Hand-over after the visit: 4 t rail cart

The customer equips small fabrication and machine shops. It wants a battery-powered flat transfer cart that runs on rails between bays. A crane sets the load down, and one person walks the cart across. It will take 50 a year. The shops have fitters with hand tools and a crane, and no specialist service.

**Load**
- 4,000 kg, spread over the deck or standing on one 600 x 600 mm foot at its middle.
- Loads up to 3.5 m long and 1.0 m wide. They are clamped with M12 T-bolts, adjustable both along and across. A bolt must still go in when the load covers most of the deck.

**Track and room**
- Existing level track: 750 mm gauge, light rail of 15 kg/m. Its joints are uneven.
- Cart at most 4.5 m long and 1.45 m wide over everything. Deck at most 450 mm above the rail head.
- Empty mass at most 1,400 kg. The cart is craned on and off the track.

**Travel**
- Adjustable speed, at least 15 m/min fully loaded.
- Driven by wired pendant or by radio from up to 20 m, from any side.
- Stops by itself at both ends of the route, and can then back away.
- Emergency stops on both long sides. Fully loaded, it stands within 200 mm of a stop at full speed, and the brake holds without power.

**Power and service**
- 48 V, to suit the customer's chargers, and 1 kW of drive power. It must not be able to drive off while charging.
- Four hours of normal shuttling on a charge.
- One person must reach the batteries and the controls with the cart standing on its track.
- Grinding dust and scale lie on the floor all day. The running gear has to live with that.

---

**Uneven rails and a 4 t foot**

I allow 1,250 kg for the cart, so 5,250 kg or 51.5 kN rolls. Shared evenly, that is 12.9 kN a wheel. The joints are uneven and a welded frame is stiff, so at times it will stand on two diagonal wheels with 25.8 kN on each. I size the wheels, axles and bearings for that. For side thrust at a wheel flange I take a tenth of the weight, 5.1 kN.

The deck is 4,000 x 1,200 mm, of 8 mm S355 plate. Deep beams round the edge would be the obvious frame, but the batteries have to come out sideways beneath it. A 180 mm deep edge beam would hang to 232 mm above the floor, and the battery boxes reach 322. So the strength goes into two 180 x 70 x 8 channels just inside the wheels, and the edges get only an 86 mm folded angle.

T-bolt slots run along and across the deck, with a steel track under each. The cross tracks have to pass through the long beams at midspan, the worst place. I fold these beams from S355 plate so the laser can cut the notch, and weld a 60 x 20 flat to the outside of the web, just below it. With the load on its 600 mm foot and a 2,600 mm wheelbase, the moment is 39.2 kN / 4 x (2.6 - 0.3) m = 22.6 kN m. The two notched sections have a modulus of about 190 cm3 together, which gives 119 MPa with no help from the deck. The cart's own weight adds about a tenth.

Each track also opens through the edge beam, inside a small bracket. When the load covers the square openings in the deck, a bolt can be pushed in there lying down and raised where the slot is free.

**Wheels between two bearings**

An overhung wheel would save four housings. But its load would act 78 mm outside the last bearing and bend the axle with 2.0 kN m, and that bearing would carry more than the whole wheel load. Between two bearings 157 mm apart the moment is 25.8 x 157 / 4 = 1.0 kN m. The flange thrust adds 5.1 x 0.125 / 2 = 0.3 kN m. On the 60 mm wheel seat, less its keyway, the two give 73 MPa in C45.

The inner bearing has to pass over the wheel seat, so its bore is 65; the outer one can be 55. Spherical rollers 22213 and 21311 both measure 120 outside, so one ductile iron housing serves all eight places. One bearing on each axle is fixed between two rings, and the other three float at least 2 mm either way.

The treads are 250 mm. With 200 mm wheels the reducer, which reaches 100 mm below the axle, would touch the level of the rail head; now it clears it by 25 mm. The wheels are sand-cast 42CrMo4, hardened to 350 HB. At 200 wheels and 400 housings a year, sand casting suits both.

Four bearings in line on a welded frame need care. Thick pads are welded on, then all eight are faced and reamed in one setting after the last weld, and a dowel places each housing. An inboard pad sits partly beyond the flat of the beam's flange. I add an upright flat bar above its outer edge, and two gussets in the channel, because the flange thrust reaches the housing 92 mm below the beam and tries to roll it with 0.47 kN m.

**One kilowatt at a slow walk**

A 1,500 rpm motor through 60:1 turns the axle at 25 rpm, or 19.6 m/min. Rolling resistance at 1.5% is 0.77 kN, and accelerating at 0.3 m/s2 takes 1.58 kN. Together they need 294 N m at the axle. The motor gives 6.37 x 60 x 0.85 = 325 N m rated and 650 peak, which also covers spinning up its own rotor. One driven axle has enough grip: 25.8 kN x 0.15 = 3.9 kN.

A chain from a motor on the frame would pull 6.5 kN on a 100 mm radius at peak, and would need a tensioner. I hang a hollow-shaft helical reducer on the axle instead. Its torque arm meets the frame 295 mm away, so the pin sees 2.2 kN. The pin's slots point at the axle, so welding errors do not strain the reducer.

An 8 N m spring-applied brake sits on the motor's tail and gives 480 N m at the axle. A pull handle beside one battery box releases it by hand.

**Three drawers**

Four 12 V, 100 Ah blocks make 48 V. Between the long beams, a box 75 mm off the floor would have 199 mm under the cross members, and a block is 208 mm high. So two blocks go in a vented box on each side, on locking slides rated 120 kg a pair. Drawn out 270 mm, both blocks clear the deck and its bracket and lift straight up. The controls are a third drawer at one end, with 350 mm of travel and a lid that lifts off.

Looped cables would chafe under a cart in grinding dust. Each drawer has a blind-mate connector at its back, floating 3 mm because the frame is welded to about 2. A drawer that is out is cut off from the cart. The battery leads pass a plug beside the other battery box, and the charger goes in there in place of the cart's half, so the cart cannot drive while charging. The leads from the plug to the controls run in a conduit in one long beam, signals in the other.

The isolator, four side buttons, the motor's thermal switch and the stops of pendant and radio lie in one normally closed chain. Each limit switch interrupts only its own direction. The side buttons sit in wells, behind the deck's edge. Two antennas stand outside the steel, on different faces.

**Plate, saw and screws**

At 50 carts a year the frame is laser-cut plate and sawn section, built upside down on the deck. Posts are drilled and tapped through their skirts after welding, since a 7 mm hole for an M6 screw cannot absorb the frame's error. After painting, the wheelsets are built complete and bolted to their pads. The cart is turned over, the boxes slide in and are shimmed, and the 3 mm skirts go on last. For service, the skirts unscrew, and the bearings have lip seals and grease nipples. Wheels and bearings are pressed on, which is beyond hand tools, so the customer must be asked whether it will keep complete wheelsets as spares.

**Check against the brief**

- Payload: bending puts about 130 MPa in the long beams, against the 355 MPa yield of S355. Before release, the fatigue of the welds at their notches and the frame's twist on two diagonal wheels must be worked out. The deck at the inner ends of its slots is to be tested, with a 5 t proof load.
- Load size and clamping: met. The deck is 4.0 x 1.2 m, with M12 slots both ways and entry from the edges.
- Track: met, 750 gauge. Diagonal standing puts 73 MPa in the axles. Their fatigue strength at the pressed and keyed wheel seats, with the drive's torque added, is still to be calculated; the wear of treads on the uneven joints is to be tested.
- Size: met, 4,076 x 1,276 mm over the brackets, deck 405 mm above the rail head.
- Mass: 1,250 kg by estimate; to be weighed. Four eyes take the slings, but these bend round the edge beam and the deck's edge, so guards for them have yet to be designed.
- Speed: met, 19.6 m/min, adjustable.
- End stops: missed so far. The limit switches will stop the cart once the track has a floor cam at each end, long enough to hold the lever over the 180 mm in which the cart ramps down. The cams are not part of the cart, and the wheel stops behind them are still to be designed.
- Emergency stop: two buttons on each long side. The cart runs about 20 mm while the brake falls and 100 mm after, by estimate; to be tested loaded and on dusty rails, since the brake's 3.8 kN at the treads is close to their grip. The brake holds without power.
- Supply: met, 48 V and 1 kW, with no driving on charge.
- Four hours: steady loaded travel takes about 0.42 kW, so 1.7 of 4.8 kWh; to be tested. At full rated current, 26 A x 4 h = 104 Ah would be too much.
- Service by one person: met, by the three drawers.
- Dust: sealed bearing housings and skirts; seal life to be tested.
- Pendant and radio: the socket and the receiver are fitted. With the cart come a pendant, on a coiled cable that stretches to 7 m and so reaches round to the far end, and the receiver's own transmitter; neither is in the model yet. Each has a stop and two direction buttons, and the cart runs only while one of these two is held. Range of 20 m from any side: to be tested. Off the corner by the control end, on the side with the limit switches, neither antenna has a clear line; if the signal fails there, the cart needs a third antenna, and a receiver and a drawer connector that can take its lead, as both now take only two.

Other trade-offs remain. The limit rollers hang only 8 mm above rail-head level, so the floor beside the track must be kept clear. Scrap may still break off a lever and let the loaded cart run past its cam, so before the cart is released both ends of the track must get fixed wheel stops, low enough to pass under the skirts 45 mm above the rail head, that hold 5,250 kg at full speed with the motor still pushing. Still to be worked out are their shape at the treads, a buffer for the cart's 5,250 kg x (0.327 m/s)2 / 2 = 280 J and its rotor's share on top, and clamps that hold all this and the motor's 5.2 kN on the 15 kg/m rail. The model does not have these stops yet. And to go on with the pendant after switching off a transmitter, the operator must turn the key off and on.

design.py (build123d, millimetres) builds the pieces and their assembly, and ends with product, the parts list, where each made piece names the folder of its shop programs. Its other words: bodies: what moves as one, the first standing still; joins: how the copies of a body hold; joints: a tree, each at 0 in the pose drawn; after: joints that move first; holds_by: the pair that keeps a setting, or hand, or load; lifts_off: kept on by its weight, or free to be pulled out; stops: copies that meet at the end of a range; couples: gears, screws, belts and cables; rolls: how it runs on the floor; cables: drawn only; order: each copy with the way it comes from, and how far; show: about six seconds of the product at work; comes_out: pulls right out; along: threaded on before the wire is fixed; carries: the load of its use; yearly: how many are made in a year; spec: the ratings, loads, sizes and flows of such a product; drives: what moves each axis; tools: tool points with their payload; unit: two parts of one bought reducer or screw. Part 1 of 4:

FILE: design.py
"""Battery rail transfer cart, 4 t. x runs across the cart, y along it from the control end, z up from the floor."""

import math

from build123d import *


# ---------------------------------------------------------------- deck and edge beams
DECK_L, DECK_W, DECK_T, HEIGHT, OVERHANG = 4000, 1200, 8, 420, 12
UNDER = HEIGHT - DECK_T
SIDE_X, END_Y = DECK_W / 2 - OVERHANG, DECK_L / 2 - OVERHANG
SLOT_W, SLOT_START, ENTRY, ENTRY_INSET = 14, 220, 34, 45  # DIN 650 slot width for M12 T-bolts
EDGE_H, EDGE_FLANGE, EDGE_T = 86, 45, 5
EDGE_Z = UNDER - EDGE_H
TRACK = (50, 38, 5)  # channel under each slot: back, legs, wall
BRACKET_W, BRACKET_OUT, BRACKET_H, BRACKET_NOSE, BRACKET_T, BRACKET_Z, SNIPE = 74, 50, 58, 42, 6, 349, 9

# ---------------------------------------------------------------- frame
BEAM, BEAM_X = (180, 70, 8), 337  # channel, and the outer face of its web
BEAM_Z, BEAM_L = UNDER - BEAM[0], 2 * (END_Y - EDGE_FLANGE)
CROSS, CROSS_L = (100, 50, 6), 2 * (BEAM_X - BEAM[2])
LONG_TRACK_L, CROSS_TRACK_L = 2 * (END_Y - EDGE_T), SIDE_X - EDGE_T - TRACK[0] / 2
BEAM_BEND = 12  # the long beams are folded from plate, so that the laser can notch them
NOTCH_W, DOUBLER, DOUBLER_L = TRACK[0] + 1, (60, 20), 440  # a cross track passes through each long beam; the doubler under it stands in for the cut flange
CROSS_Z = UNDER - TRACK[1] - CROSS[0] / 2
AXLE_Y, WHEEL_BOX, OUTRIGGER_T, WHEEL_BEAM_X = 1300, 312, 8, 455
RIB_Y = (AXLE_Y - (WHEEL_BOX + OUTRIGGER_T) / 2, AXLE_Y + (WHEEL_BOX + OUTRIGGER_T) / 2)
RIB_STEP_X = SIDE_X - EDGE_FLANGE - 1
PAD_T, PAD_INSET, FOOT_L, FOOT_PITCH, FOOT_HOLE = 22, 4, 270, 220, 18.5  # the bearing covers pass the pads by PAD_INSET; ISO 273 coarse hole
PAD_BEARER = (70, 8)  # flat bar on the web, from outrigger to outrigger; the outer edge of an inboard pad bears on it, beyond the beam's bend
GUSSET_T, GUSSET_PITCH, GUSSET_KNEE, GUSSET_PLAY = 12, 170, (32, 65), 1  # two in the channel over each inboard pad take the wheel flange's thrust
DOWEL, DOWEL_AT, DOWEL_SUNK, DOWEL_SLIP, REAM_STOCK = (10, 20), 72, 12, 10.02, 0.2  # ISO 2338 m6, pressed into the pad
BULKHEAD_T, BULKHEAD_Z = 6, 95
CONDUIT_D, CONDUIT_WALL, CONDUIT_X, CONDUIT_END, POWER_CONDUIT_L = 32, 3, 278, 1380, 1680
CONDUIT_Z = BEAM_Z + BEAM[2] + CONDUIT_D / 2
BRIDGE_X, BRIDGE_Y, BRIDGE_L, BRIDGE_Z = 155, -1432, 262, CROSS_Z - (CROSS[0] + CONDUIT_D) / 2  # the motor conduit, over the driven axle
GROMMET_D, GROMMET_Z, GROMMET_Y = 25, 304, (385, 1750)
CLIP, CLIP_REACH, CLIP_BACK, CLIP_AT = (17.4, 8.4, 1.5), 16, 14, (420, 150)  # opening and wall; screw to opening; screw on a cross member, on the bulkhead
EYE_Y, EYE_T, EYE_D, EYE_AT, EYE_Z = 1550, 15, 40, (545, 272), 225  # the lifting eyes show in the side windows

# ---------------------------------------------------------------- skirts
SKIRT_T, SKIRT_Z, SKIRT_GAP = 3, 60, 1
SKIRT_H = EDGE_Z - SKIRT_Z
POST_X, POST_Y = SIDE_X - SKIRT_T, END_Y - SKIRT_T
POST, SEAM_POST, POST_L, TAB_L, POST_HOLE, SEAM_HOLE = (40, 40, 6), (60, 30, 6), 264, 46, 21, 16
POST_Z, SCREW_ROWS = EDGE_Z - POST_L / 2, (85, 303)
BAY_Y, SEAM_Y, RECESS_X = 430, 1255, 263
BAY_SCREW, TAB_SCREW, MID_SCREW, STAY_SCREW = BAY_Y + 1 + POST_HOLE, 757, 850, 1690
WINDOW_Y, WINDOW_W, WINDOW_Z, WINDOW_R = 1565, 205, 202, 12
STOP_Y, STOP_Z, SURROUND, SURROUND_PITCH, WELL, WELL_DEPTH = 1826, 194, 122, 100, 78, 36
LIMIT_Y, LIMIT_Z, LIMIT_BODY, LIMIT_PITCH, LIMIT_MID = 1903, 71, (28, 60, 25), (20, 46), 40
LEVER_OUT, LEVER_DOWN, LEVER_UP, ROLLER_D, LEVER_SWING = 39, 36, 49, 18, 75
HOSE_D, HOSE_Z, HOSE_OUT, HOSE_R, HOSE_SWAY, SPARE_HOLE_Z = 13, 238, 27, 23, 44, 170
BEACON_WINDOW, BEACON_WINDOW_X, BEACON_SILL = (85, 60), 382, 157
BEACON_X, BEACON_IN, BEACON_Z, BEACON_BRACKET, BEACON_PITCH, BEACON_SCREW_Z = 388, 24, 162, (58, 50, 26), 42, 145
# Two antennas stand outside the steel, lower than the brackets: on the far side by the control end, and on the far end by the near side
ANTENNA, ANTENNA_INSET, ANTENNA_Z, ANTENNA_IN = (60, 45), 68, 280, 12
BUTTON_HOLE, GAUGE_HOLE = 22.5, 52.5  # IEC 60947-5-1 panel hole; 52 mm instrument
CLEAR = {3: 3.4, 4: 4.5, 5: 5.5, 6: 6.6, 8: 9, 10: 11, 12: 13}

# ---------------------------------------------------------------- wheelsets
TREAD_D, FLANGE_D, TREAD_W, FLANGE_T, WHEEL_X = 250, 280, 70, 18, 352  # for light rail at a gauge of 750
WHEEL_W, AXLE_Z = TREAD_W + FLANGE_T, FLANGE_D / 2
HUB_D, RIM_D, WEB_T, RECESS_SLOPE, RECESS_R = 110, 190, 30, 4, 8
WHEEL_BORE, WHEEL_KEY, WHEEL_KEY_SUNK, WHEEL_KEY_TO = 60, (70, 18, 11), 7, 34.4  # H7/s6, key DIN 6885 A
INNER_BEARING, OUTER_BEARING = (65, 120, 31), (55, 120, 29)  # spherical roller bearings 22213 and 21311
HOUSING_SEAL, COVER_SEAL = (75, 95, 10), (75, 90, 10)  # DIN 3760 A; the lip of a housing's seal points at the wheel, and lets spent grease out
HOUSING_W, HOUSING_R, HOUSING_GAP, HOUSING_SHOULDER, SEAL_LIP, DRAFT = 54, 77, 3, 14, 3, 1.5
LOCATING_RING = (119.8, 100, 2)  # DIN 988; two of them fix one bearing of each axle, and the other three float by their thickness
CENTRE_H, FOOT_T, SPOT_D, SPOT_DEEP = BEAM_Z - PAD_T - AXLE_Z, 23, 34, 2.5
COVER_D, COVER_T, COVER_PCD, COVER_THREAD, SPIGOT_D, SPIGOT_BORE, SPIGOT_H = 152, 13, 136, 16, 119.9, 110, 4.8
CUP_D, CUP_DEEP, BOSS_D, BOSS_H, NIPPLE_R = 84, 17, 108, 11, 51.5
INNER_FACE, OUTER_FACE = WHEEL_X - HOUSING_GAP, WHEEL_X + WHEEL_W + HOUSING_GAP
INNER_SPACER_L = HOUSING_GAP + HOUSING_SHOULDER + LOCATING_RING[2]
OUTER_SPACER_L = INNER_SPACER_L + 1
SHOULDER_X = WHEEL_X - INNER_SPACER_L - INNER_BEARING[2]
END_PLATE_X = WHEEL_X + WHEEL_W + OUTER_SPACER_L + OUTER_BEARING[2]
AXLE_D, AXLE_END, LAND_X, AXLE_THREAD = 80, END_PLATE_X - 1, 270, 26
LAND_D, INNER_SEAT, WHEEL_SEAT, OUTER_SEAT = 74.97, 65.02, 60.06, 55.02  # h7, m6, s6, m6
END_PLATE_D, END_PLATE_T, SPACER_PLAY = 70, 10, 0.15
SEAT_ROOT, LAND_ROOT = 1.5, 1  # radii at the axle's shoulders, and the chamfers of what bears on them

# ---------------------------------------------------------------- drive
RATIOS, CENTRES = (4, 3.75, 4), (108, 74, 68)  # from the axle to the motor, 60:1
SHAFT_AT = [sum(CENTRES[:i + 1]) for i in range(3)]
GEAR_BANDS = ((20, 58), (62, 88), (92, 112))
CASE_X, CASE_W, CASE_WALL, CASE_R, NECK = -204, 132, 16, (100, 80), 32
REDUCER_KEY, REDUCER_KEY_SUNK, COLLAR = (110, 20, 12), 7.5, (75, 110, 22)
REDUCER_SHOULDER = CASE_X + CASE_W + 2
MOTOR_X, MOTOR_Y, MOTOR_D, MOTOR_L, BRAKE_D, BRAKE_L = CASE_X + CASE_W + NECK, SHAFT_AT[2] - AXLE_Y, 140, 270, 104, 48
B5_D, B5_PCD, B5_SPIGOT, B5_T, MOTOR_SHAFT = 200, 165, 130, 12, (19, 40)  # IEC 80 B5 flange and shaft
MOTOR_GLANDS, MOTOR_GLAND_H = (180, 210), 92
ARM_T, ARM_BOLTS_AT, ARM_PITCH, ARM_EYE, BUSH = 12, 200, (60, 90), (230, CROSS_Z - AXLE_Z), (12, 25, 54)
ARM_X, PIN_Y, LUG_T, LUG_H = CASE_X - ARM_T / 2, ARM_EYE[0] - AXLE_Y, 8, 60
PIN, PIN_SLOT = (12, 80, 10, 16, 18, 9, 6), (18.5, 12.5)  # ISO 7379 shoulder, thread, head and key; the slots in the lugs point at the axle
FORK_W = PIN[1] - 2 * LUG_T  # the nut seats on the pin's shoulder, and the bush floats 5 either way
RELEASE_R, RELEASE_ANCHOR, RELEASE_AT, RELEASE_BACK = 128, 4, (480, 190), 40  # the cable's place on the brake lever; its handle in the far side bay

# ---------------------------------------------------------------- slides and drawer connectors of the three boxes
# A slide: length, travel, height, thickness, web of its rail, thread, then the screws of rail and bar from its front end
BATTERY_SLIDE = (450, 270, 60, 19, 8, 6, (41, 121, 201), (10, 190))
CONTROL_SLIDE = (500, 350, 45, 16, 6, 5, (30, 230, 430), (50, 180, 310))
# Each rail has a fixed number of shims: some behind it, and the spare ones under its screws' heads. The fitter moves up to two either way
# from one side of the wall to the other, so the screws always hold by one diameter and end inside the rail's web.
SHIM_T, BATTERY_SHIMS, CONTROL_SHIMS, SPARE_SHIMS = 1, 2, 3, 2
CONNECTOR_H, CONNECTOR_EAR, CONNECTOR_BOSS = 30, 14, 10
CONNECTOR_D, CONNECTOR_FLANGE = (18, 26), (4, 8)  # of the box's half, and of the dock's
FLOAT = 3  # the dock's half floats so far in any direction across, and the two faces stay so far apart: the frame is welded to 2 either way
CONNECTOR_GAP = sum(CONNECTOR_D) + FLOAT  # between the two mounting faces
FLOAT_SCREW, FLOAT_WASHER = (6, 10, 5, 9.5, 10, 4.5, 3), (18, 6.4, 1.6)  # ISO 7379, sizes as for PIN; ISO 7093. The shoulder leaves the flange 0.4 of end play
GUIDE_PIN, GUIDE_MOUTH, SHROUD_L = (8, 24), 15, 14  # a pin's tip finds its mouth from 6.5 off, and has centred the halves before the contacts meet
BATTERY_CONNECTOR, CONTROL_CONNECTOR, DOCK_T = 66, 106, 6  # widths
BATTERY_PINS, CONTROL_PINS = (10, -10), (-32, -18, 18, 32)  # plus, minus; M1, M2, B-, B+, with the signal pins in the middle
COAX_PINS = (-9, 9)

# ---------------------------------------------------------------- battery boxes
THIN = 2  # sheet of the boxes, surrounds and beacon brackets
BOX_L, BOX_W, BOX_H, BOX_Z, BOX_FACE = 626, 216, 247, 75, 580
BOX_SPAN = BOX_L + 2 * (BATTERY_SLIDE[3] + BATTERY_SHIMS * SHIM_T)  # between the two bulkheads that carry a box
BOX_Y = BOX_SPAN / 2 - BAY_Y - 1  # the slide beside the box passes the skirt's edge
BOX_X, BOX_WALL_H = BOX_FACE - BOX_W / 2, 155
VENTS, VENT_D, VENT_PITCH, VENT_Z = 5, 55, 113, 210
BLOCK, BLOCK_PITCH, POLE_PITCH, POLE_OUT, POLE_H = (169, 306, 208), 316, 236, 50, 6  # 12 V 100 Ah
FOAM = (150, 14, 170)  # squeezed to 10, it takes up 2 either way on each block's length
BLOCK_Z = BOX_Z + THIN
POLE_R, POLE_THREAD, POLE_Z = 11, 14, BLOCK_Z + BLOCK[2] + POLE_H + 13  # where the leads leave the poles
CLAMP, TIE_PITCH, TIE_L = (200, 30, 5), 180, 230
BOX_SLIDE_X, BOX_SLIDE_Z, BOX_CONNECTOR_Z, BOX_DOCK = 566, 190, 170, (124, 90)
PLUG, PLUG_X, PLUG_Z, PLUG_POLES, PLUG_PITCH = (46, 21, 58), 512, 185, 20, (0, 24)

# ---------------------------------------------------------------- control box
FACE_W, CONTROL_D, CONTROL_H, CONTROL_Z, FACE_Y = 518, 340, 200, 72, -1945
CONTROL_W = 2 * (RECESS_X - CONTROL_SHIMS * SHIM_T - CONTROL_SLIDE[3])  # behind its face the box leaves room for the slides
SLIDE_BACK, SLIDE_Z, CONNECTOR_Z, DOCK_BAR, DOCK_HEAD = 5, 212, 222, (125, 185), (170, 250)  # the dock's bar, from and to; its head, width and top
LID_H, LID_PLAY, HANDLE_PITCH, HANDLE_BACK = 22, 0.5, 76, 28
LID_TOP = CONTROL_Z + CONTROL_H + THIN + 0.7  # the lid sits on its bends
ROW_Z, ROW_PITCH, KNOB_Z, LOCK_AT, LOCK_CAM, CAM_BACK = 178, 85, 234, (215, 130), 56, 24
KEY_X, GAUGE_X, ISOLATOR_X, TOGGLE_X, SOCKET_X = (ROW_PITCH * i for i in range(-2, 3))
ISOLATOR_PITCH, SOCKET_PITCH, STOP_COLLAR = 44, 26, 23
AUX_CONTACT, AUX_AT = (20, 10, 12), (8, 18)  # on the isolator's back, in the stop chain
STOP_BACK, KEY_BACK, GAUGE_BACK, ISOLATOR_BACK, KNOB_BACK, TOGGLE_BACK, SOCKET_BACK = 42, 48, 42, 82, 38, 28, 20  # to the terminals
LATCH, LATCH_AT, LATCH_PITCH, BOLT_D, BOLT_OUT, BOLT_THROW = (82, 34), (-188, 95), (70, 24), 8, 8, 14
GRIP, GRIP_X, GRIP_Z = (88, 20, 15), 255, 158  # height, reach and finger lip
CHEEK_T, CHEEK_L, CHEEK_FLANGE, CHEEK_STEP = 4, 500, 42, 400  # behind the step, cables pass over it
KEEPER, KEEPER_L, KEEPER_GAP = (30, 8), 100, 5
PLATE, PLATE_BACK, PLATE_PITCH, PLATE_Z = (476, 220, 4), 220, (460, 200), CONTROL_Z + 10
GEAR_Z = PLATE_Z + PLATE[2]
STUD_Z = GEAR_Z + 68
# Switchgear on the plate: centre (x, back from the face), size, and the pitch of its screws
CONTROLLER = ((-148, 205), (160, 130, 60), (140, 146))
FUSE = ((-30, 185), (30, 84, 56), (0, 100))
CONTROL_FUSE = ((12, 185), (20, 40, 30), (0, 56))
CONTACTOR = ((-18, 290), (56, 46, 60), (72, 0))
CONVERTER = ((75, 272), (74, 74, 32), (0, 90))
RECEIVER = ((175, 272), (96, 74, 45), (0, 90))
CONTROLLER_STUDS = [(x, 250) for x in (-208, -168, -128, -88)]  # M1, M2, B-, B+
FUSE_STUDS, CONTACTOR_STUDS, ISOLATOR_STUDS = [(-30, 158), (-30, 212)], [(-4, 290), (-32, 290)], (30, -14)
BOARD, BOARD_AT, BOARD_PITCH, BOARD_LIFT, HEADER_H = (150, 90, 1.6), (135, 165), (140, 80), 12, 8
HEADERS = {"supply": (-54, 35), "controller": (-24, 35), "field": (28, 35), "reset": (-56, -35), "contactor": (-42, -35), "selector": (-19, -35),
           "radio": (13, -35), "pendant": (45, -35), "isolator": (-3, 35)}
JUNCTION, JUNCTION_PITCH, JUNCTION_PORT = (120, 80, 56), 140, 22
JUNCTION_Y = RIB_Y[1] + OUTRIGGER_T / 2

# ---------------------------------------------------------------- standard parts
HEX = {4: (7, 2.8, 3.2), 6: (10, 4, 5.2), 8: (13, 5.3, 6.8), 10: (16, 6.4, 8.4), 12: (18, 7.5, 10.8), 16: (24, 10, 14.8)}  # across flats, head, nut
PAN = {3: (5.6, 2.4), 4: (8, 3.1), 5: (9.5, 3.7), 6: (12, 4.6)}
CLINCH = {3: (4.2, 6.3, 1.5), 4: (5.4, 7.9, 2), 6: (8.7, 11, 4)}  # shank, body, height
NYLOC = {4: (6.6, 5), 6: (9.4, 7), 10: (15, 11.4)}  # collar, height
WEDGE_LOCK = {12: (19.5, 13, 2.5), 16: (30.7, 17, 3.4)}  # outside, bore, thickness of the pair
STANDOFF = {3: 4.2, 4: 7.1}
UP = (Align.CENTER, Align.CENTER, Align.MIN)
DOWN = (Align.CENTER, Align.CENTER, Align.MAX)
CUT = Mode.SUBTRACT
BOTH = (1, -1)


def grid(pitch, centre=(0, 0)):
    """The corners of a rectangle of holes; two holes where one pitch is 0."""
    return list(dict.fromkeys((centre[0] + i * pitch[0] / 2, centre[1] + j * pitch[1] / 2) for i in BOTH for j in BOTH))


def ring_of_four(pcd):
    return grid((pcd * math.cos(math.radians(45)),) * 2)


def outline(*corners, plane=Plane.XY):
    """A sketch through corners (u, v) or (u, v, radius)."""
    with BuildSketch() as sketch:
        Polygon(*[c[:2] for c in corners], align=None)
        for corner in corners:
            if len(corner) == 3:
                fillet(sketch.vertices().sort_by_distance((*corner[:2], 0))[0], corner[2])
    face = sketch.face()
    return plane * (face if face.normal_at().Z > 0 else -face)


def half_section(*corners):
    """The (radius, z) outline of a round piece."""
    return outline(*corners, plane=Plane.XZ)


def channel(back, legs, wall, radius=0):
    """A rolled channel, or with a radius a folded one."""
    heel, root = ([radius + wall], [radius]) if radius else ([], [])
    return outline((-back / 2, 0, *heel), (back / 2, 0, *heel), (back / 2, legs), (back / 2 - wall, legs), (back / 2 - wall, wall, *root),
                   (wall - back / 2, wall, *root), (wall - back / 2, legs), (-back / 2, legs))


def angle(u, v, wall, radius=0, plane=Plane.XY):
    """A rolled angle, or with a radius a bent one, with its heel at the origin."""
    heel, root = ((0, 0, radius + wall), (wall, wall, radius)) if radius else ((0, 0), (wall, wall))
    return outline(heel, (u, 0), (u, wall), root, (wall, v), (0, v), plane=plane)


def trough(width, left, right, plane):
    w, t = width / 2, THIN
    return outline((-w, 0, 2 * t), (w, 0, 2 * t), (w, right), (w - t, right), (w - t, t, t), (t - w, t, t), (t - w, left), (-w, left), plane=plane)


def tray(width, length, height, front=None, face=None):
    """A folded box with close corners; its wall at +x may be higher than the others, and that at -y wider: face is its width and top."""
    bend = 2 * THIN
    with BuildPart() as part:
        extrude(trough(width, height, front or height, Plane.XZ), amount=length / 2 - bend, both=True)
        extrude(trough(length, height, height, Plane.YZ), amount=width / 2 - bend, both=True)
        for side, top in zip(BOTH, (front or height, height)):
            with Locations((side * (width - THIN) / 2, 0, bend + 1)):
                Box(THIN, length - 2 * THIN - 0.6, top - bend - 1, align=UP)
            with Locations((0, side * (length - THIN) / 2, bend + 1)):
                Box(width, THIN, height - bend - 1, align=UP)
        if face:
            with Locations((0, (THIN - length) / 2, bend + 1)):
                Box(face[0], THIN, face[1] - bend - 1, align=UP)
    return part.part


# ================================================================ frame

def make_deck():
    with BuildPart() as part:
        with BuildSketch():
            Rectangle(DECK_W, DECK_L)
            for half, turn in ((DECK_W / 2, 0), (DECK_L / 2, 90)):
                reach = half - ENTRY_INSET
                with PolarLocations((reach + SLOT_START) / 2, 2, turn):
                    SlotOverall(reach - SLOT_START, SLOT_W, mode=CUT)
                with PolarLocations(reach, 2, turn):
                    Rectangle(ENTRY, ENTRY, mode=CUT)
        extrude(amount=DECK_T)
    return part.part


def edge_beam(length):
    """Folded angle along x, with a notch where the slot's track opens."""
    with BuildPart() as part:
        extrude(angle(EDGE_FLANGE, EDGE_H, EDGE_T, EDGE_T, Plane.YZ), amount=length / 2, both=True)
        with Locations((0, 0, EDGE_H)):
            Box(TRACK[0] - 2 * TRACK[2], 2 * EDGE_T, TRACK[1] - TRACK[2], align=DOWN, mode=CUT)
    return part.part


def make_side_edge_beam():
    return edge_beam(2 * END_Y)


def make_end_edge_beam():
    web, flange = SIDE_X - EDGE_T, SIDE_X - EDGE_FLANGE
    with BuildPart() as part:
        add(edge_beam(2 * web))
        with Locations(*[(side * (web + flange) / 2, 0, 0) for side in BOTH]):  # coped round the side beam's flange
            Box(web - flange, 2 * EDGE_FLANGE, 2 * EDGE_T, align=UP, mode=CUT)
    return part.part


def channel_bar(section, length):
    with BuildPart() as part:
        extrude(channel(*section), amount=length / 2, both=True)
    return part.part


def make_long_track():
    return channel_bar(TRACK, LONG_TRACK_L)


def make_cross_track():
    return channel_bar(TRACK, CROSS_TRACK_L)


def make_long_beam():
    """x is up, from the middle of the web."""
    with BuildPart() as part:
        add(channel_bar((*BEAM, BEAM_BEND), BEAM_L))
        with BuildSketch(Plane.XZ):
            with Locations(*[(GROMMET_Z - BEAM_Z - BEAM[0] / 2, side * y) for y in GROMMET_Y for side in BOTH]):
                Circle(GROMMET_D / 2)
        extrude(amount=-BEAM[2], mode=CUT)
        with Locations((BEAM[0] / 2, 0, 0)):
            Box(TRACK[1], BEAM[1], NOTCH_W, align=(Align.MAX, Align.MIN, Align.CENTER), mode=CUT)
    return part.part


def flat_bar(section, length):
    with BuildPart() as part:
        Box(*section, length)
    return part.part


def make_beam_doubler():
    return flat_bar(DOUBLER, DOUBLER_L)


def make_cross_member():
    with BuildPart() as part:
        add(channel_bar(CROSS, CROSS_L))
        with BuildSketch(Plane.YZ.offset(-CROSS[0] / 2)):
            with Locations((CLIP_BACK, 0)):
                Circle(4 / 2)  # M4 for a cable clip
        extrude(amount=CROSS[2], mode=CUT)
    return part.part


def make_end_cross_member():
    with BuildPart() as part:
        add(make_cross_member())
        with BuildSketch(Plane.XZ):
            with Locations(*grid((0, JUNCTION_PITCH))):
                Circle(5 / 2)  # M5
        extrude(amount=-CROSS[2], mode=CUT)
    return part.part


def make_wheel_beam():
    return channel_bar(BEAM, WHEEL_BOX)


RIB_PLANE = Plane(origin=(-BEAM_X, -UNDER, 0))  # ribs are dimensioned from the cart's middle and the floor
RIB_HEAD = ((BEAM_X, UNDER), (SIDE_X - EDGE_T, UNDER), (SIDE_X - EDGE_T, EDGE_Z + 2 * EDGE_T), (SIDE_X - 2 * EDGE_T, EDGE_Z + EDGE_T),
            (RIB_STEP_X, EDGE_Z + EDGE_T))


def make_outrigger():
    with BuildPart() as part:
        extrude(outline(*RIB_HEAD, (RIB_STEP_X, BEAM_Z, 15), (BEAM_X, BEAM_Z), plane=RIB_PLANE), amount=OUTRIGGER_T / 2, both=True)
    return part.part


def bulkhead(d, holes):
    with BuildPart() as part:
        extrude(outline(*RIB_HEAD, (RIB_STEP_X, BULKHEAD_Z), (BEAM_X, BULKHEAD_Z, 15), plane=RIB_PLANE), amount=BULKHEAD_T / 2, both=True)
        with Locations(RIB_PLANE):
            with Locations(*holes):
                Hole(d / 2)
    return part.part


def make_bulkhead():
    """Carries the rail of a battery slide."""
    return bulkhead(CLEAR[6], [(BOX_SLIDE_X - back, BOX_SLIDE_Z) for back in BATTERY_SLIDE[6]])


def make_plug_bulkhead():
    return bulkhead(4, [*grid(PLUG_PITCH, (PLUG_X, PLUG_Z + PLUG[2] / 2)), CLIP_AT])  # M4


def make_release_bulkhead():
    return bulkhead(12.5, [RELEASE_AT])


def make_lifting_eye():
    edge = POST_X - 1
    with BuildPart() as part:
        extrude(outline((BEAM_X, UNDER), (RIB_STEP_X, UNDER), (RIB_STEP_X, EDGE_Z), (edge, EDGE_Z), (edge, EYE_Z, 15), (edge - 100, EYE_Z),
                        (BEAM_X, BEAM_Z + 30), plane=RIB_PLANE),
                amount=EYE_T / 2, both=True)
        with Locations(RIB_PLANE):
            with Locations(EYE_AT):
                Hole(EYE_D / 2)
    return part.part


PAD_W = HOUSING_W - 2 * PAD_INSET


def pad_plate(stock):
    with BuildPart() as part:
        with Locations((0, 0, PAD_T)):
            Box(FOOT_L, PAD_W, PAD_T + stock, align=DOWN)
        with GridLocations(FOOT_PITCH, 0, 2, 1):
            Hole(16 / 2)  # M16
    return part.part


def dowel_hole(d, depth):
    """Reamed, and drilled a little deeper."""
    return turned((0, 0), (d / 2, 0), (d / 2, depth), ((DOWEL[0] - REAM_STOCK) / 2, depth), ((DOWEL[0] - REAM_STOCK) / 2, depth + 1), (0, depth + 1))


def make_housing_pad():
    """All eight are faced and reamed in one setting when the frame is welded, which brings the housings of each axle into line."""
    with BuildPart() as part:
        add(pad_plate(0))
        with Locations((DOWEL_AT, 0)):
            add(dowel_hole(DOWEL[0], DOWEL_SUNK), mode=CUT)
    return part.part


def make_pad_bearer():
    return flat_bar(PAD_BEARER, WHEEL_BOX)


def make_pad_gusset():
    """Its toe stands over the pad's inner edge and its knee clears the conduit; it is sniped at the beam's bends."""
    toe, web, tip = INNER_FACE - PAD_INSET - PAD_W, BEAM_X - BEAM[2], BEAM_X - BEAM[1]
    low, high = BEAM_Z + BEAM[2], UNDER - BEAM[2] - GUSSET_PLAY
    with BuildPart() as part:
        extrude(outline((toe, low), (web - BEAM_BEND, low), (web, low + BEAM_BEND), (web, high - BEAM_BEND), (web - BEAM_BEND, high), (tip, high),
                        (tip, low + GUSSET_KNEE[1]), (toe, low + GUSSET_KNEE[0], 30), plane=RIB_PLANE), amount=GUSSET_T / 2, both=True)
    return part.part


def make_bracket_cheek():
    with BuildPart() as part:
        extrude(outline((SNIPE, 0), (BRACKET_OUT, 0), (BRACKET_OUT, BRACKET_NOSE), (OVERHANG, BRACKET_H), (0, BRACKET_H), (0, SNIPE)),
                amount=BRACKET_T / 2, both=True)
    return part.part


def make_bracket_shelf():
    with BuildPart() as part:
        Box(BRACKET_W - 2 * BRACKET_T, BRACKET_OUT, BRACKET_T, align=(Align.CENTER, Align.MIN, Align.MIN))
    return part.part


def post(length, rows, legs=(Plane.XZ,)):
    """An angle with M6 holes for the skirts."""
    with BuildPart() as part:
        extrude(angle(*POST), amount=length / 2, both=True)
        with BuildSketch(*legs):
            with Locations(*[(POST_HOLE, z) for z in rows]):
                Circle(6 / 2)
        extrude(amount=POST[2], both=True, mode=CUT)
    return part.part


POST_ROWS = [z - POST_Z for z in SCREW_ROWS]


def make_skirt_post():
    return post(POST_L, POST_ROWS)


def make_corner_post():
    return post(POST_L, POST_ROWS, (Plane.XZ, Plane.YZ))


def make_skirt_tab():
    return post(TAB_L, [0])


def make_seam_post():
    with BuildPart() as part:
        add(channel_bar(SEAM_POST, POST_L))
        with BuildSketch(Plane.XZ):
            with Locations(*[(side * SEAM_HOLE, z) for side in BOTH for z in POST_ROWS]):
                Circle(6 / 2)  # M6
        extrude(amount=-SEAM_POST[2], mode=CUT)
    return part.part


def cheek(opening, up):
    """Side wall of the control recess: x outward, y back from the end panel, z up or down. opening takes the bolt or the lock's cam."""
    with BuildPart() as part:
        extrude(angle(CHEEK_FLANGE, CHEEK_L, CHEEK_T, CHEEK_T), amount=POST_L / 2, both=True)
        with BuildSketch(Plane.XZ):
            with Locations(*[(SEAM_HOLE, z) for z in POST_ROWS]):
                Circle(CLINCH[6][0] / 2)
        extrude(amount=-CHEEK_T, mode=CUT)
        with BuildSketch(Plane.YZ):
            add(opening)
            with Locations((CHEEK_L, up * (EDGE_Z - POST_Z))):
                RectangleRounded(2 * (CHEEK_L - CHEEK_STEP), 2 * (EDGE_Z - BEAM_Z - BEAM[2]), 10)
            with Locations(*[(POST_Y + FACE_Y + SLIDE_BACK + back, up * (SLIDE_Z - POST_Z)) for back in CONTROL_SLIDE[6]]):
                Circle(CLEAR[5] / 2)
        extrude(amount=CHEEK_T, mode=CUT)
    return part.part


def make_bolt_cheek():
    with BuildSketch() as hole:
        with Locations((POST_Y + FACE_Y - BOLT_OUT, POST_Z - LATCH_AT[1])):  # this cheek stands on its head
            Circle(BOLT_D / 2 + 1.5)
    return cheek(hole.sketch, -1)


def make_lock_cheek():
    with BuildSketch() as slot:
        with Locations((POST_Y + FACE_Y + CAM_BACK, LOCK_AT[1] + 16 - POST_Z)):
            SlotOverall(62, 7, rotation=90)
    return cheek(slot.sketch, 1)


def make_lid_keeper():
    return flat_bar(KEEPER, KEEPER_L)


def slide_shim(slide):
    """x runs back from the slide's front end."""
    _, _, height, _, _, d, screws, _ = slide
    with BuildPart() as part:
        with BuildSketch():
            with Locations(((screws[0] + screws[-1]) / 2, 0)):
                RectangleRounded(screws[-1] - screws[0] + 30, height - 18, 3)
            with Locations(*[(back, 0) for back in screws]):
                Circle(CLEAR[d] / 2, mode=CUT)
        extrude(amount=-SHIM_T)
    return part.part


def make_battery_shim():
    return slide_shim(BATTERY_SLIDE)


def make_control_shim():
    return slide_shim(CONTROL_SLIDE)


def connector_screws(width, centre=(0, 0)):
    return grid((width + 2 * CONNECTOR_EAR, 0), centre)


def connector_boss(width, play=0):
    """The boss through which a connector's leads leave it; with play all round, the window for it."""
    return width - 24 + 2 * play, CONNECTOR_H - 10 + 2 * play, 4 + play


def dock(corners, width):
    """The plate for the floating half of a drawer connector, whose middle is the origin."""
    with BuildPart() as part:
        with BuildSketch():
            add(outline(*corners))
            RectangleRounded(*connector_boss(width, FLOAT + 0.5), mode=CUT)
            with Locations(*connector_screws(width)):
                Circle(FLOAT_SCREW[2] / 2, mode=CUT)  # M5
        extrude(amount=-DOCK_T)
    return part.part


def make_battery_dock():
    half, top = BOX_DOCK[0] / 2, BEAM_Z - BOX_CONNECTOR_Z
    return dock([(-half, top - BOX_DOCK[1], 10), (half, top - BOX_DOCK[1], 10), (half, top), (-half, top)], BATTERY_CONNECTOR)


def make_control_dock():
    """Also ties the two cheeks together."""
    (low, high), head, top = (z - CONNECTOR_Z for z in DOCK_BAR), DOCK_HEAD[0] / 2, DOCK_HEAD[1] - CONNECTOR_Z
    right = [(RECESS_X, low), (RECESS_X, high), (2 * head, high, 10), (head, top, 10)]
    return dock([*right, *[(-x, *rest) for x, *rest in right[::-1]]], CONTROL_CONNECTOR)


def make_torque_lug():
    reach = PIN_Y + RIB_Y[0] - OUTRIGGER_T / 2
    with BuildPart() as part:
        with BuildSketch():
            Rectangle(reach, LUG_H, align=(Align.MAX, Align.CENTER))
            Circle(LUG_H / 2)
            SlotOverall(*PIN_SLOT, rotation=math.degrees(math.atan2(ARM_EYE[1], ARM_EYE[0])), mode=CUT)
        extrude(amount=LUG_T / 2, both=True)
    return part.part


def tube(outside, inside, length, align=UP):
    with BuildPart() as part:
        Cylinder(outside / 2, length, align=align)
        Hole(inside / 2)
    return part.part


def make_power_conduit():
    return tube(CONDUIT_D, CONDUIT_D - 2 * CONDUIT_WALL, POWER_CONDUIT_L)


def make_motor_conduit():
    return tube(CONDUIT_D, CONDUIT_D - 2 * CONDUIT_WALL, BRIDGE_L)


def make_signal_conduit():
    return tube(CONDUIT_D, CONDUIT_D - 2 * CONDUIT_WALL, 2 * CONDUIT_END)


# ================================================================ skirts and what they carry

def columns(*stations):
    return [(s, z) for s in stations for z in SCREW_ROWS]


MID_SCREWS = [*columns(BAY_SCREW, SEAM_Y - SEAM_HOLE), (TAB_SCREW, SCREW_ROWS[1]), (MID_SCREW, SCREW_ROWS[0])]
CORNER_SCREWS = columns(SEAM_Y + SEAM_HOLE, POST_Y - POST_HOLE)
STAY = (STAY_SCREW, SCREW_ROWS[0])
END_SCREWS = columns(RECESS_X + SEAM_HOLE, POST_X - POST_HOLE)
CENTRE_SCREWS = columns(RECESS_X - SEAM_HOLE, SEAM_HOLE - RECESS_X)
SURROUND_SCREWS = grid((SURROUND_PITCH,) * 2, (STOP_Y, STOP_Z))
LIMIT_SCREWS = grid(LIMIT_PITCH, (LIMIT_Y, LIMIT_Z + LIMIT_MID))
BEACON_SCREWS = grid((BEACON_PITCH, 0), (BEACON_X, BEACON_SCREW_Z))


def stations(datum):
    """Panels are dimensioned from the cart's middle and the floor; their own origin is at the foot of one edge."""
    return Plane(origin=(-datum, -SKIRT_Z, 0))


def panel(datum, start, end, screws):
    with BuildPart() as part:
        with BuildSketch(stations(datum)):
            with Locations((start, SKIRT_Z)):
                Rectangle(end - start, SKIRT_H, align=(Align.MIN, Align.MIN))
            with Locations(*screws):
                Circle(7 / 2, mode=CUT)
        extrude(amount=SKIRT_T / 2, both=True)
    return part.part


def make_middle_skirt():
    return panel(BAY_Y, BAY_Y, SEAM_Y - SKIRT_GAP / 2, MID_SCREWS)


def make_corner_skirt():
    with BuildPart() as part:
        add(panel(SEAM_Y, SEAM_Y + SKIRT_GAP / 2, END_Y, CORNER_SCREWS))
        with BuildSketch(stations(SEAM_Y)):
            with Locations((WINDOW_Y, EDGE_Z)):
                RectangleRounded(WINDOW_W, 2 * (EDGE_Z - WINDOW_Z), WINDOW_R)
            with Locations((STOP_Y, STOP_Z)):
                RectangleRounded(WELL + 10, WELL + 10, 4)
            with Locations(*SURROUND_SCREWS):
                Circle(CLEAR[4] / 2)
        extrude(amount=SKIRT_T, both=True, mode=CUT)
    return part.part


def make_front_switch_skirt():
    with BuildPart() as part:
        add(make_corner_skirt())
        with BuildSketch(stations(SEAM_Y)):
            with Locations(*LIMIT_SCREWS):
                Circle(CLEAR[4] / 2)
            with Locations((LIMIT_Y, HOSE_Z)):
                Circle(HOSE_D / 2 + 0.25)
            with Locations((LIMIT_Y, SPARE_HOLE_Z)):
                Circle(CLEAR[6] / 2)
        extrude(amount=SKIRT_T, both=True, mode=CUT)
    return part.part


def make_rear_switch_skirt():
    with BuildPart() as part:
        add(make_front_switch_skirt())
        with Locations(stations(SEAM_Y)):
            with Locations(STAY):
                Hole(7 / 2)
    return part.part


def with_antenna_hole(blank, datum, corner):
    with BuildPart() as part:
        add(blank)
        with Locations(stations(datum)):
            with Locations((corner - ANTENNA_INSET, ANTENNA_Z)):
                Hole(12.5 / 2)
    return part.part


def make_antenna_skirt():
    return with_antenna_hole(make_corner_skirt(), SEAM_Y, END_Y)


def make_antenna_panel():
    return with_antenna_hole(make_end_panel(), RECESS_X, SIDE_X)


def make_end_panel():
    return panel(RECESS_X, RECESS_X, POST_X - SKIRT_GAP / 2, END_SCREWS)


def make_beacon_panel():
    with BuildPart() as part:
        add(make_end_panel())
        with BuildSketch(stations(RECESS_X)) as window:
            with Locations((BEACON_WINDOW_X, BEACON_SILL)):
                Rectangle(*BEACON_WINDOW, align=(Align.CENTER, Align.MIN))
            fillet(window.vertices().group_by(Axis.Y)[-1], 10)
            with Locations(*BEACON_SCREWS):
                Circle(CLEAR[4] / 2)
        extrude(amount=SKIRT_T, both=True, mode=CUT)
    return part.part


def make_centre_panel():
    """Closes the far end"""
    return panel(0, SKIRT_GAP - RECESS_X, RECESS_X - SKIRT_GAP, CENTRE_SCREWS)


def make_stop_surround():
    with BuildPart() as part:
        with BuildSketch():
            RectangleRounded(SURROUND, SURROUND, 4)
            Rectangle(WELL - 2 * THIN, WELL - 2 * THIN, mode=CUT)
            with GridLocations(SURROUND_PITCH, SURROUND_PITCH, 2, 2):
                Circle(CLEAR[4] / 2, mode=CUT)
        extrude(amount=THIN)
    return part.part


def make_stop_well():
    with BuildPart() as part:
        add(tray(WELL, WELL, WELL_DEPTH))
        Hole(BUTTON_HOLE / 2)
    return part.part


def make_beacon_bracket():
    """y runs in through the window, z down the outside of the panel."""
    width, shelf, lip = BEACON_BRACKET
    with BuildPart() as part:
        extrude(angle(shelf, lip, THIN, THIN, Plane.YZ), amount=width / 2, both=True)
        with Locations((0, THIN + BEACON_IN)):
            Hole(12.5 / 2)
        with Locations(Plane.XZ):
            with Locations(*grid((BEACON_PITCH, 0), (0, BEACON_Z - BEACON_SCREW_Z))):
                Hole(CLEAR[4] / 2)
    return part.part


# ================================================================ wheelsets

def wheel_recess(face, inward):
    """The cast recess between hub and rim, as (radius, z) corners from the hub outward."""
    floor = face + inward * (WHEEL_W - WEB_T) / 2
    return [(HUB_D / 2, face), (HUB_D / 2 + RECESS_SLOPE, floor, RECESS_R), (RIM_D / 2 - RECESS_SLOPE, floor, RECESS_R), (RIM_D / 2, face)]


WHEEL_RIM = [(FLANGE_D / 2 - 4, 0), (FLANGE_D / 2, 4), (FLANGE_D / 2, FLANGE_T - 3, 5), (TREAD_D / 2, FLANGE_T, 5),
             (TREAD_D / 2, WHEEL_W - 4), (TREAD_D / 2 - 4, WHEEL_W)]


def make_wheel():
    bore = WHEEL_BORE / 2
    with BuildPart() as part:
        revolve(half_section((bore, 1), (bore + 1, 0), *wheel_recess(0, 1), *WHEEL_RIM, *wheel_recess(WHEEL_W, -1)[::-1], (bore + 1, WHEEL_W),
                             (bore, WHEEL_W - 1)), Axis.Z)
        Box(WHEEL_KEY_TO, WHEEL_KEY[1], WHEEL_W, align=(Align.MIN, Align.CENTER, Align.MIN), mode=CUT)
    return part.part


def axle_steps(shoulder):
    """Diameter, outer end and the root radius at that end, for each step of one half, from the shoulder of the bar outward."""
    return [(AXLE_D, shoulder, LAND_ROOT), (LAND_D, SHOULDER_X, SEAT_ROOT), (INNER_SEAT, WHEEL_X - 1, SEAT_ROOT),
            (WHEEL_SEAT, WHEEL_X + WHEEL_W - 1, SEAT_ROOT), (OUTER_SEAT, AXLE_END, 0)]


def axle_half(shoulder):
    """(radius, z) corners: each step has a lead-in and a rounded root, and the end a DIN 332 D centre with an M12 thread."""
    steps, corners = axle_steps(shoulder), []
    for (d, end, root), (below, *_) in zip(steps, [*steps[1:], (0,)]):
        corners += [(d / 2, end - 1.5), (d / 2 - 0.6, end)] + ([(below / 2, end, root)] if below else [])
    drilled = AXLE_END - AXLE_THREAD - 7
    return [*corners, (7.5, AXLE_END), (6, AXLE_END - 2.6), (6, AXLE_END - AXLE_THREAD), (5.1, AXLE_END - AXLE_THREAD), (5.1, drilled), (0, drilled - 3.1)]


WHEEL_KEYSEATS = [(side * (WHEEL_X + WHEEL_W / 2), WHEEL_KEY, WHEEL_BORE / 2 - WHEEL_KEY_SUNK) for side in BOTH]
REDUCER_KEYSEAT = (CASE_X + CASE_W / 2, REDUCER_KEY, COLLAR[0] / 2 - REDUCER_KEY_SUNK)


def axle(left_shoulder, keyseats):
    with BuildPart() as part:
        revolve(half_section(*[(r, -z, *root) for r, z, *root in axle_half(left_shoulder)[::-1]], *axle_half(LAND_X)), Axis.Z)
        for z, (length, width, height), floor in keyseats:
            with BuildSketch(Plane.YZ.offset(floor)):
                with Locations((0, z)):
                    SlotOverall(length, width, rotation=90)
            extrude(amount=height, mode=CUT)
    return part.part


def make_driven_axle():
    return axle(-REDUCER_SHOULDER, [*WHEEL_KEYSEATS, REDUCER_KEYSEAT])


def make_idle_axle():
    return axle(LAND_X, WHEEL_KEYSEATS)

def housing_casting(below, above, sole):
    """The housing's outside, drafted both ways from its middle; y points to the foot."""
    seat, half = CENTRE_H - FOOT_T - SPOT_DEEP + 0.7, FOOT_L / 2
    with BuildPart() as part:
        with BuildSketch(Plane.XY.offset(HOUSING_W / 2)) as shape:
            Circle(HOUSING_R)
            Rectangle(2 * HOUSING_R, 2 * HOUSING_R, align=(Align.CENTER, Align.MIN), mode=CUT)
            add(outline((HOUSING_R, 0), (HOUSING_R, seat, 10), (half, seat, 5), (half, sole, 3), (-half, sole, 3), (-half, seat, 5),
                        (-HOUSING_R, seat, 10), (-HOUSING_R, 0)))
        extrude(shape.sketch, amount=HOUSING_W / 2 + above, taper=DRAFT)
        extrude(shape.sketch, amount=-HOUSING_W / 2 - below, taper=DRAFT)
    return part.part


HOUSING_BORE = [(HOUSING_SEAL[0] / 2 + 2, 0), (HOUSING_SEAL[0] / 2 + 2, SEAL_LIP), (HOUSING_SEAL[1] / 2, SEAL_LIP),
                (HOUSING_SEAL[1] / 2, HOUSING_SHOULDER - 0.5), (HOUSING_SEAL[1] / 2 + 0.5, HOUSING_SHOULDER),
                (INNER_BEARING[1] / 2, HOUSING_SHOULDER), (INNER_BEARING[1] / 2, HOUSING_W - 1), (INNER_BEARING[1] / 2 + 1, HOUSING_W)]
FOOT_STOCK = 4


def make_bearing_housing():
    with BuildPart() as part:
        add(housing_casting(0, 0, CENTRE_H + FOOT_STOCK))
        split(bisect_by=Plane.ZX.offset(CENTRE_H), keep=Keep.BOTTOM)
        revolve(half_section((0, 0), *HOUSING_BORE, (0, HOUSING_W)), Axis.Z, mode=CUT)
        for x, y in ring_of_four(COVER_PCD):
            with Locations((x, y, HOUSING_W)):
                Cylinder(8 / 2, COVER_THREAD, align=DOWN, mode=CUT)  # M8
                Cylinder(6.8 / 2, COVER_THREAD + 4, align=DOWN, mode=CUT)
        with Locations(Plane.XZ.offset(FOOT_T - CENTRE_H)):
            with Locations(*grid((FOOT_PITCH, 0), (0, HOUSING_W / 2))):
                Hole(FOOT_HOLE / 2)
                Cylinder(SPOT_D / 2, 2 * SPOT_DEEP, align=UP, mode=CUT)
        with Locations(Location((DOWEL_AT, CENTRE_H, HOUSING_W / 2), (90, 0, 0))):
            add(dowel_hole(DOWEL_SLIP, DOWEL[1] - DOWEL_SUNK + 1), mode=CUT)
    return part.part


SPIGOT = [(SPIGOT_BORE / 2, 0), (SPIGOT_BORE / 2, -SPIGOT_H), (SPIGOT_D / 2 - 0.8, -SPIGOT_H), (SPIGOT_D / 2, 0.8 - SPIGOT_H), (SPIGOT_D / 2, 0),
          (COVER_D / 2, 0), (COVER_D / 2, COVER_T - 1), (COVER_D / 2 - 1, COVER_T)]
SEAL_SEAT = [(COVER_SEAL[0] / 2 + 2, COVER_T), (COVER_SEAL[0] / 2 + 2, COVER_SEAL[2]), (COVER_SEAL[1] / 2, COVER_SEAL[2]), (COVER_SEAL[1] / 2, 0.8),
             (COVER_SEAL[1] / 2 + 0.8, 0)]


def cover(section, nipple_at):
    with BuildPart() as part:
        revolve(half_section(*SPIGOT, *section), Axis.Z)
        with Locations(*ring_of_four(COVER_PCD)):
            Hole(CLEAR[8] / 2)
        with Locations((nipple_at, 0)):
            Hole(6 / 2)  # M6 for the grease nipple
    return part.part


def make_seal_cover():
    return cover(SEAL_SEAT, NIPPLE_R)


def make_blind_cover():
    top = COVER_T + BOSS_H
    return cover([(BOSS_D / 2, COVER_T), (BOSS_D / 2 - BOSS_H, top), (0, top), (0, CUP_DEEP), (CUP_D / 2, CUP_DEEP), (CUP_D / 2, 0)], 0)


def collar(outside, inside, length, lead=0.5):
    with BuildPart() as part:
        add(tube(outside, inside, length))
        chamfer(part.edges().filter_by(GeomType.CIRCLE), lead)
    return part.part


def make_inner_spacer():
    return collar(HOUSING_SEAL[0], INNER_BEARING[0] + SPACER_PLAY, INNER_SPACER_L)


def make_outer_spacer():
    return collar(HOUSING_SEAL[0], OUTER_BEARING[0] + SPACER_PLAY, OUTER_SPACER_L)


def make_end_plate():
    return collar(END_PLATE_D, CLEAR[12], END_PLATE_T)


def make_torque_arm():
    left, right, foot, top = ARM_BOLTS_AT - ARM_PITCH[0] / 2 - 20, ARM_EYE[0] + 30, -ARM_PITCH[1] / 2 - 20, ARM_EYE[1] + 30
    with BuildPart() as part:
        with BuildSketch():
            add(outline((left, foot, 20), (right, foot, 20), (right, top, 28), (ARM_EYE[0] - 22, top, 28), (left, -foot, 40)))
            with Locations(*grid(ARM_PITCH, (ARM_BOLTS_AT, 0))):
                Circle(CLEAR[10] / 2, mode=CUT)
            with Locations(ARM_EYE):
                Circle(BUSH[1] / 2, mode=CUT)
        extrude(amount=ARM_T / 2, both=True)
    return part.part


# ================================================================ battery boxes and control box

def make_battery_box():
    with BuildPart() as part:
        add(tray(BOX_W, BOX_L, BOX_WALL_H, BOX_H))
        with BuildSketch(Plane.YZ.offset(BOX_W / 2)):
            with Locations((0, VENT_Z - BOX_Z)):
                with GridLocations(VENT_PITCH, 0, VENTS, 1):
                    Circle(VENT_D / 2)
        extrude(amount=-THIN, mode=CUT)
        with Locations(*TIE_RODS):
            Hole(CLINCH[6][0] / 2)
        with Locations(Plane.XZ):
            with Locations(*[(BOX_SLIDE_X - back - BOX_X, BOX_SLIDE_Z - BOX_Z) for back in BATTERY_SLIDE[7]]):
                Hole(CLEAR[6] / 2)
        with BuildSketch(Plane.YZ.offset(-BOX_W / 2)):
            with Locations(*connector_screws(BATTERY_CONNECTOR, (-BOX_Y, BOX_CONNECTOR_Z - BOX_Z))):
                Circle(CLINCH[4][0] / 2)
        extrude(amount=THIN, mode=CUT)
    return part.part


BLOCK_X = -5
TIE_RODS = grid((TIE_PITCH, BLOCK_PITCH), (BLOCK_X, 0))


def make_battery_clamp():
    with BuildPart() as part:
        with BuildSketch():
            RectangleRounded(*CLAMP[:2], 5)
            with GridLocations(TIE_PITCH, 0, 2, 1):
                Circle(CLEAR[6] / 2, mode=CUT)
        extrude(amount=CLAMP[2])
    return part.part


LATCH_SCREWS = grid(LATCH_PITCH, LATCH_AT)
SOCKET_SCREWS = grid((SOCKET_PITCH,) * 2, (SOCKET_X, ROW_Z))
ISOLATOR_SCREWS = grid((ISOLATOR_PITCH, 0), (ISOLATOR_X, ROW_Z))
FACE_HOLES = [(BUTTON_HOLE, [(KEY_X, ROW_Z), (SOCKET_X, ROW_Z), (TOGGLE_X, ROW_Z), (ISOLATOR_X, KNOB_Z), LOCK_AT]),
              (GAUGE_HOLE, [(GAUGE_X, ROW_Z)]), (12.5, [(ISOLATOR_X, ROW_Z)]),
              (CLEAR[5], ISOLATOR_SCREWS), (CLINCH[3][0], LATCH_SCREWS + SOCKET_SCREWS)]
BACK_HOLES = [(CLINCH[4][0], connector_screws(CONTROL_CONNECTOR, (0, CONNECTOR_Z)))]


def make_control_box():
    with BuildPart() as part:
        add(tray(CONTROL_W, CONTROL_D, CONTROL_H, face=(FACE_W, CONTROL_H - LID_H + THIN)))
        for out, holes in ((CONTROL_D / 2, FACE_HOLES), (THIN - CONTROL_D / 2, BACK_HOLES)):
            with BuildSketch(Plane.XZ.offset(out)):
                for d, places in holes:
                    with Locations(*[(x, z - CONTROL_Z) for x, z in places]):
                        Circle(d / 2)
            extrude(amount=-THIN, mode=CUT)
        with BuildSketch(Plane.XZ.offset(-CONTROL_D / 2)):
            with Locations((0, CONNECTOR_Z - CONTROL_Z)):
                RectangleRounded(*connector_boss(CONTROL_CONNECTOR, 0.5))
        extrude(amount=THIN, mode=CUT)
        with BuildSketch(Plane.YZ.offset(CONTROL_W / 2)):
            with Locations((CAM_BACK - CONTROL_D / 2, LOCK_AT[1] + 20 - CONTROL_Z)):
                SlotOverall(68, 5, rotation=90)
        extrude(amount=-THIN, mode=CUT)
        with Locations(Plane.YZ):
            with Locations(*[(SLIDE_BACK + back - CONTROL_D / 2, SLIDE_Z - CONTROL_Z) for back in CONTROL_SLIDE[7]]):
                Hole(CLEAR[5] / 2)
        with Locations(*grid(PLATE_PITCH, (0, PLATE_BACK - CONTROL_D / 2))):
            Hole(STANDOFF[4] / 2)
    return part.part


def make_control_lid():
    """Lies on its back, as it is folded."""
    over = 2 * (THIN + LID_PLAY)
    with BuildPart() as part:
        add(tray(CONTROL_W + over, CONTROL_D + over, LID_H, face=(FACE_W, LID_H)))
        with Locations(*grid((HANDLE_PITCH, 0), (0, HANDLE_BACK - CONTROL_D / 2))):
            Hole(CLEAR[4] / 2)
    return part.part


def make_grip_tab():
    """x runs along its finger lip, y back to the box's face."""
    height, reach, lip = GRIP
    with BuildPart() as part:
        extrude(angle(lip, reach, THIN, THIN), amount=height / 2, both=True)
    return part.part


GEAR_SCREWS = [place for centre, _, pitch in (CONTROLLER, FUSE, CONTROL_FUSE, CONTACTOR, CONVERTER, RECEIVER) for place in grid(pitch, centre)]


def make_gear_plate():
    with BuildPart() as part:
        with BuildSketch():
            RectangleRounded(*PLATE[:2], 5)
            for d, places in ((CLEAR[4], grid(PLATE_PITCH, (0, PLATE_BACK))), (4, GEAR_SCREWS), (STANDOFF[3], grid(BOARD_PITCH, BOARD_AT))):
                with Locations(*[(x, back - PLATE_BACK) for x, back in places]):
                    Circle(d / 2, mode=CUT)
        extrude(amount=PLATE[2])
    return part.part


def make_relay_board():
    with BuildPart() as part:
        Box(*BOARD, align=UP)
        with GridLocations(*BOARD_PITCH, 2, 2):
            Hole(3.2 / 2)
    return part.part


# ================================================================ bought: fasteners

def hexagon(flats, height):
    corner = flats / math.sqrt(3)
    edge = (corner - flats / 2) * 0.6
    with BuildPart() as part:
        with BuildSketch():
            RegularPolygon(corner, 6)
        extrude(amount=height)
        revolve(half_section((flats / 2, height), (corner + 0.1, height - edge), (corner + 0.1, height)), Axis.Z, mode=CUT)
    return part.part


def make_hex_bolt(d, length):
    with BuildPart() as part:
        add(hexagon(*HEX[d][:2]))
        Cylinder(d / 2, length, align=DOWN)
    return part.part


def make_pan_screw(d, length):
    head, height = PAN[d]
    with BuildPart() as part:
        revolve(half_section((0, -length), (d / 2, -length), (d / 2, 0), (head / 2, 0), (head / 2, height, height * 0.6), (0, height)), Axis.Z)
        with Locations((0, 0, height)):
            for turn in (0, 90):
                Box(head / 2, d / 6, height / 2, rotation=(0, 0, turn), align=DOWN, mode=CUT)
    return part.part


def make_nut(d, flats, height):
    with BuildPart() as part:
        add(hexagon(flats, height))
        Hole(d / 2)
    return part.part


def make_lock_nut(d):
    with BuildPart() as part:
        add(hexagon(HEX[d][0], HEX[d][2]))
        Cylinder(NYLOC[d][0] / 2, NYLOC[d][1], align=UP)
        Hole(d / 2)
    return part.part


def make_clinch_nut(d):
    shank, body, height = CLINCH[d]
    with BuildPart() as part:
        Cylinder(body / 2, height, align=UP)
        Cylinder(shank / 2, 0.9, align=DOWN)
        Hole(d / 2)
    return part.part


def make_rod(d, length):
    with BuildPart() as part:
        Cylinder(d / 2, length, align=DOWN)
    return part.part


def make_key(length, width, height):
    with BuildPart() as part:
        with BuildSketch():
            SlotOverall(length, width)
        extrude(amount=height)
    return part.part


def turned(*corners):
    with BuildPart() as part:
        revolve(half_section(*corners), Axis.Z)
    return part.part


def make_grease_nipple():
    with BuildPart() as part:
        add(hexagon(7, 3))
        add(turned((0, -5.5), (3, -5.5), (3, 3), (2.2, 5), (3.2, 7.5), (2, 10), (0, 10)))
    return part.part


def make_dowel():
    r, length = DOWEL[0] / 2, DOWEL[1]
    return turned((0, 0), (r - 1, 0), (r, 1), (r, length - 1), (r - 1, length), (0, length))


def make_shoulder_screw(d, shoulder, thread_d, thread_l, head_d, head_h, key):
    with BuildPart() as part:
        add(turned((0, -shoulder - thread_l), (thread_d / 2, -shoulder - thread_l), (thread_d / 2, -shoulder), (d / 2 - d / 40, -shoulder),
                   (d / 2, d / 12 - shoulder), (d / 2, 0), (head_d / 2, 0), (head_d / 2, head_h, 1), (0, head_h)))
        with Locations((0, 0, head_h / 2)):
            add(hexagon(key, head_h), mode=CUT)
    return part.part


def make_cable_clip():
    """Its screw is the origin, and the cables run along y."""
    width, height, wall = CLIP
    with BuildPart() as part:
        with BuildSketch(Plane.XZ):
            with Locations((CLIP_REACH, 0)):
                RectangleRounded(width + 2 * wall, 2 * (height + wall), 4 + wall)
                RectangleRounded(width, 2 * height, 4, mode=CUT)
            Rectangle(2 * (CLIP_REACH - width / 2), 2 * wall)
            Rectangle(4 * CLIP_REACH, 2 * height, align=(Align.CENTER, Align.MAX), mode=CUT)
        extrude(amount=6, both=True)
        Hole(CLEAR[4] / 2)
    return part.part


def make_grommet():
    r, half = GROMMET_D / 2, BEAM[2] / 2
    return turned((r - 3, -half - 2), (r, -half - 2), (r + 1.2, -half), (r, -half), (r, half), (r + 3, half), (r + 3, half + 2, 1), (r - 3, half + 2))


def make_conduit_bush():
    bore = CONDUIT_D / 2 - CONDUIT_WALL
    return turned((bore - 1.5, -12), (bore - 0.4, -12), (bore + 0.3, -10), (bore + 0.3, 0), (CONDUIT_D / 2 - 0.2, 0),
                  (CONDUIT_D / 2 - 0.2, 3), (bore - 1.5, 3, 2))


# ================================================================ bought: bearings and drive

def raceway(bearing):
    """Radius of the spherical raceway at the middle and at the faces."""
    sphere = bearing[1] / 2 - 6
    return sphere, math.sqrt(sphere ** 2 - (bearing[2] / 2) ** 2)


def make_outer_ring(bearing):
    (sphere, mouth), r, w = raceway(bearing), bearing[1] / 2, bearing[2]
    with BuildPart() as part:
        with BuildSketch(Plane.XZ):
            with BuildLine():
                Polyline((mouth, 0), (r - 1, 0), (r, 1), (r, w - 1), (r - 1, w), (mouth, w))
                ThreePointArc((mouth, w), (sphere, w / 2), (mouth, 0))
            make_face()
        revolve(axis=Axis.Z)
    return part.part
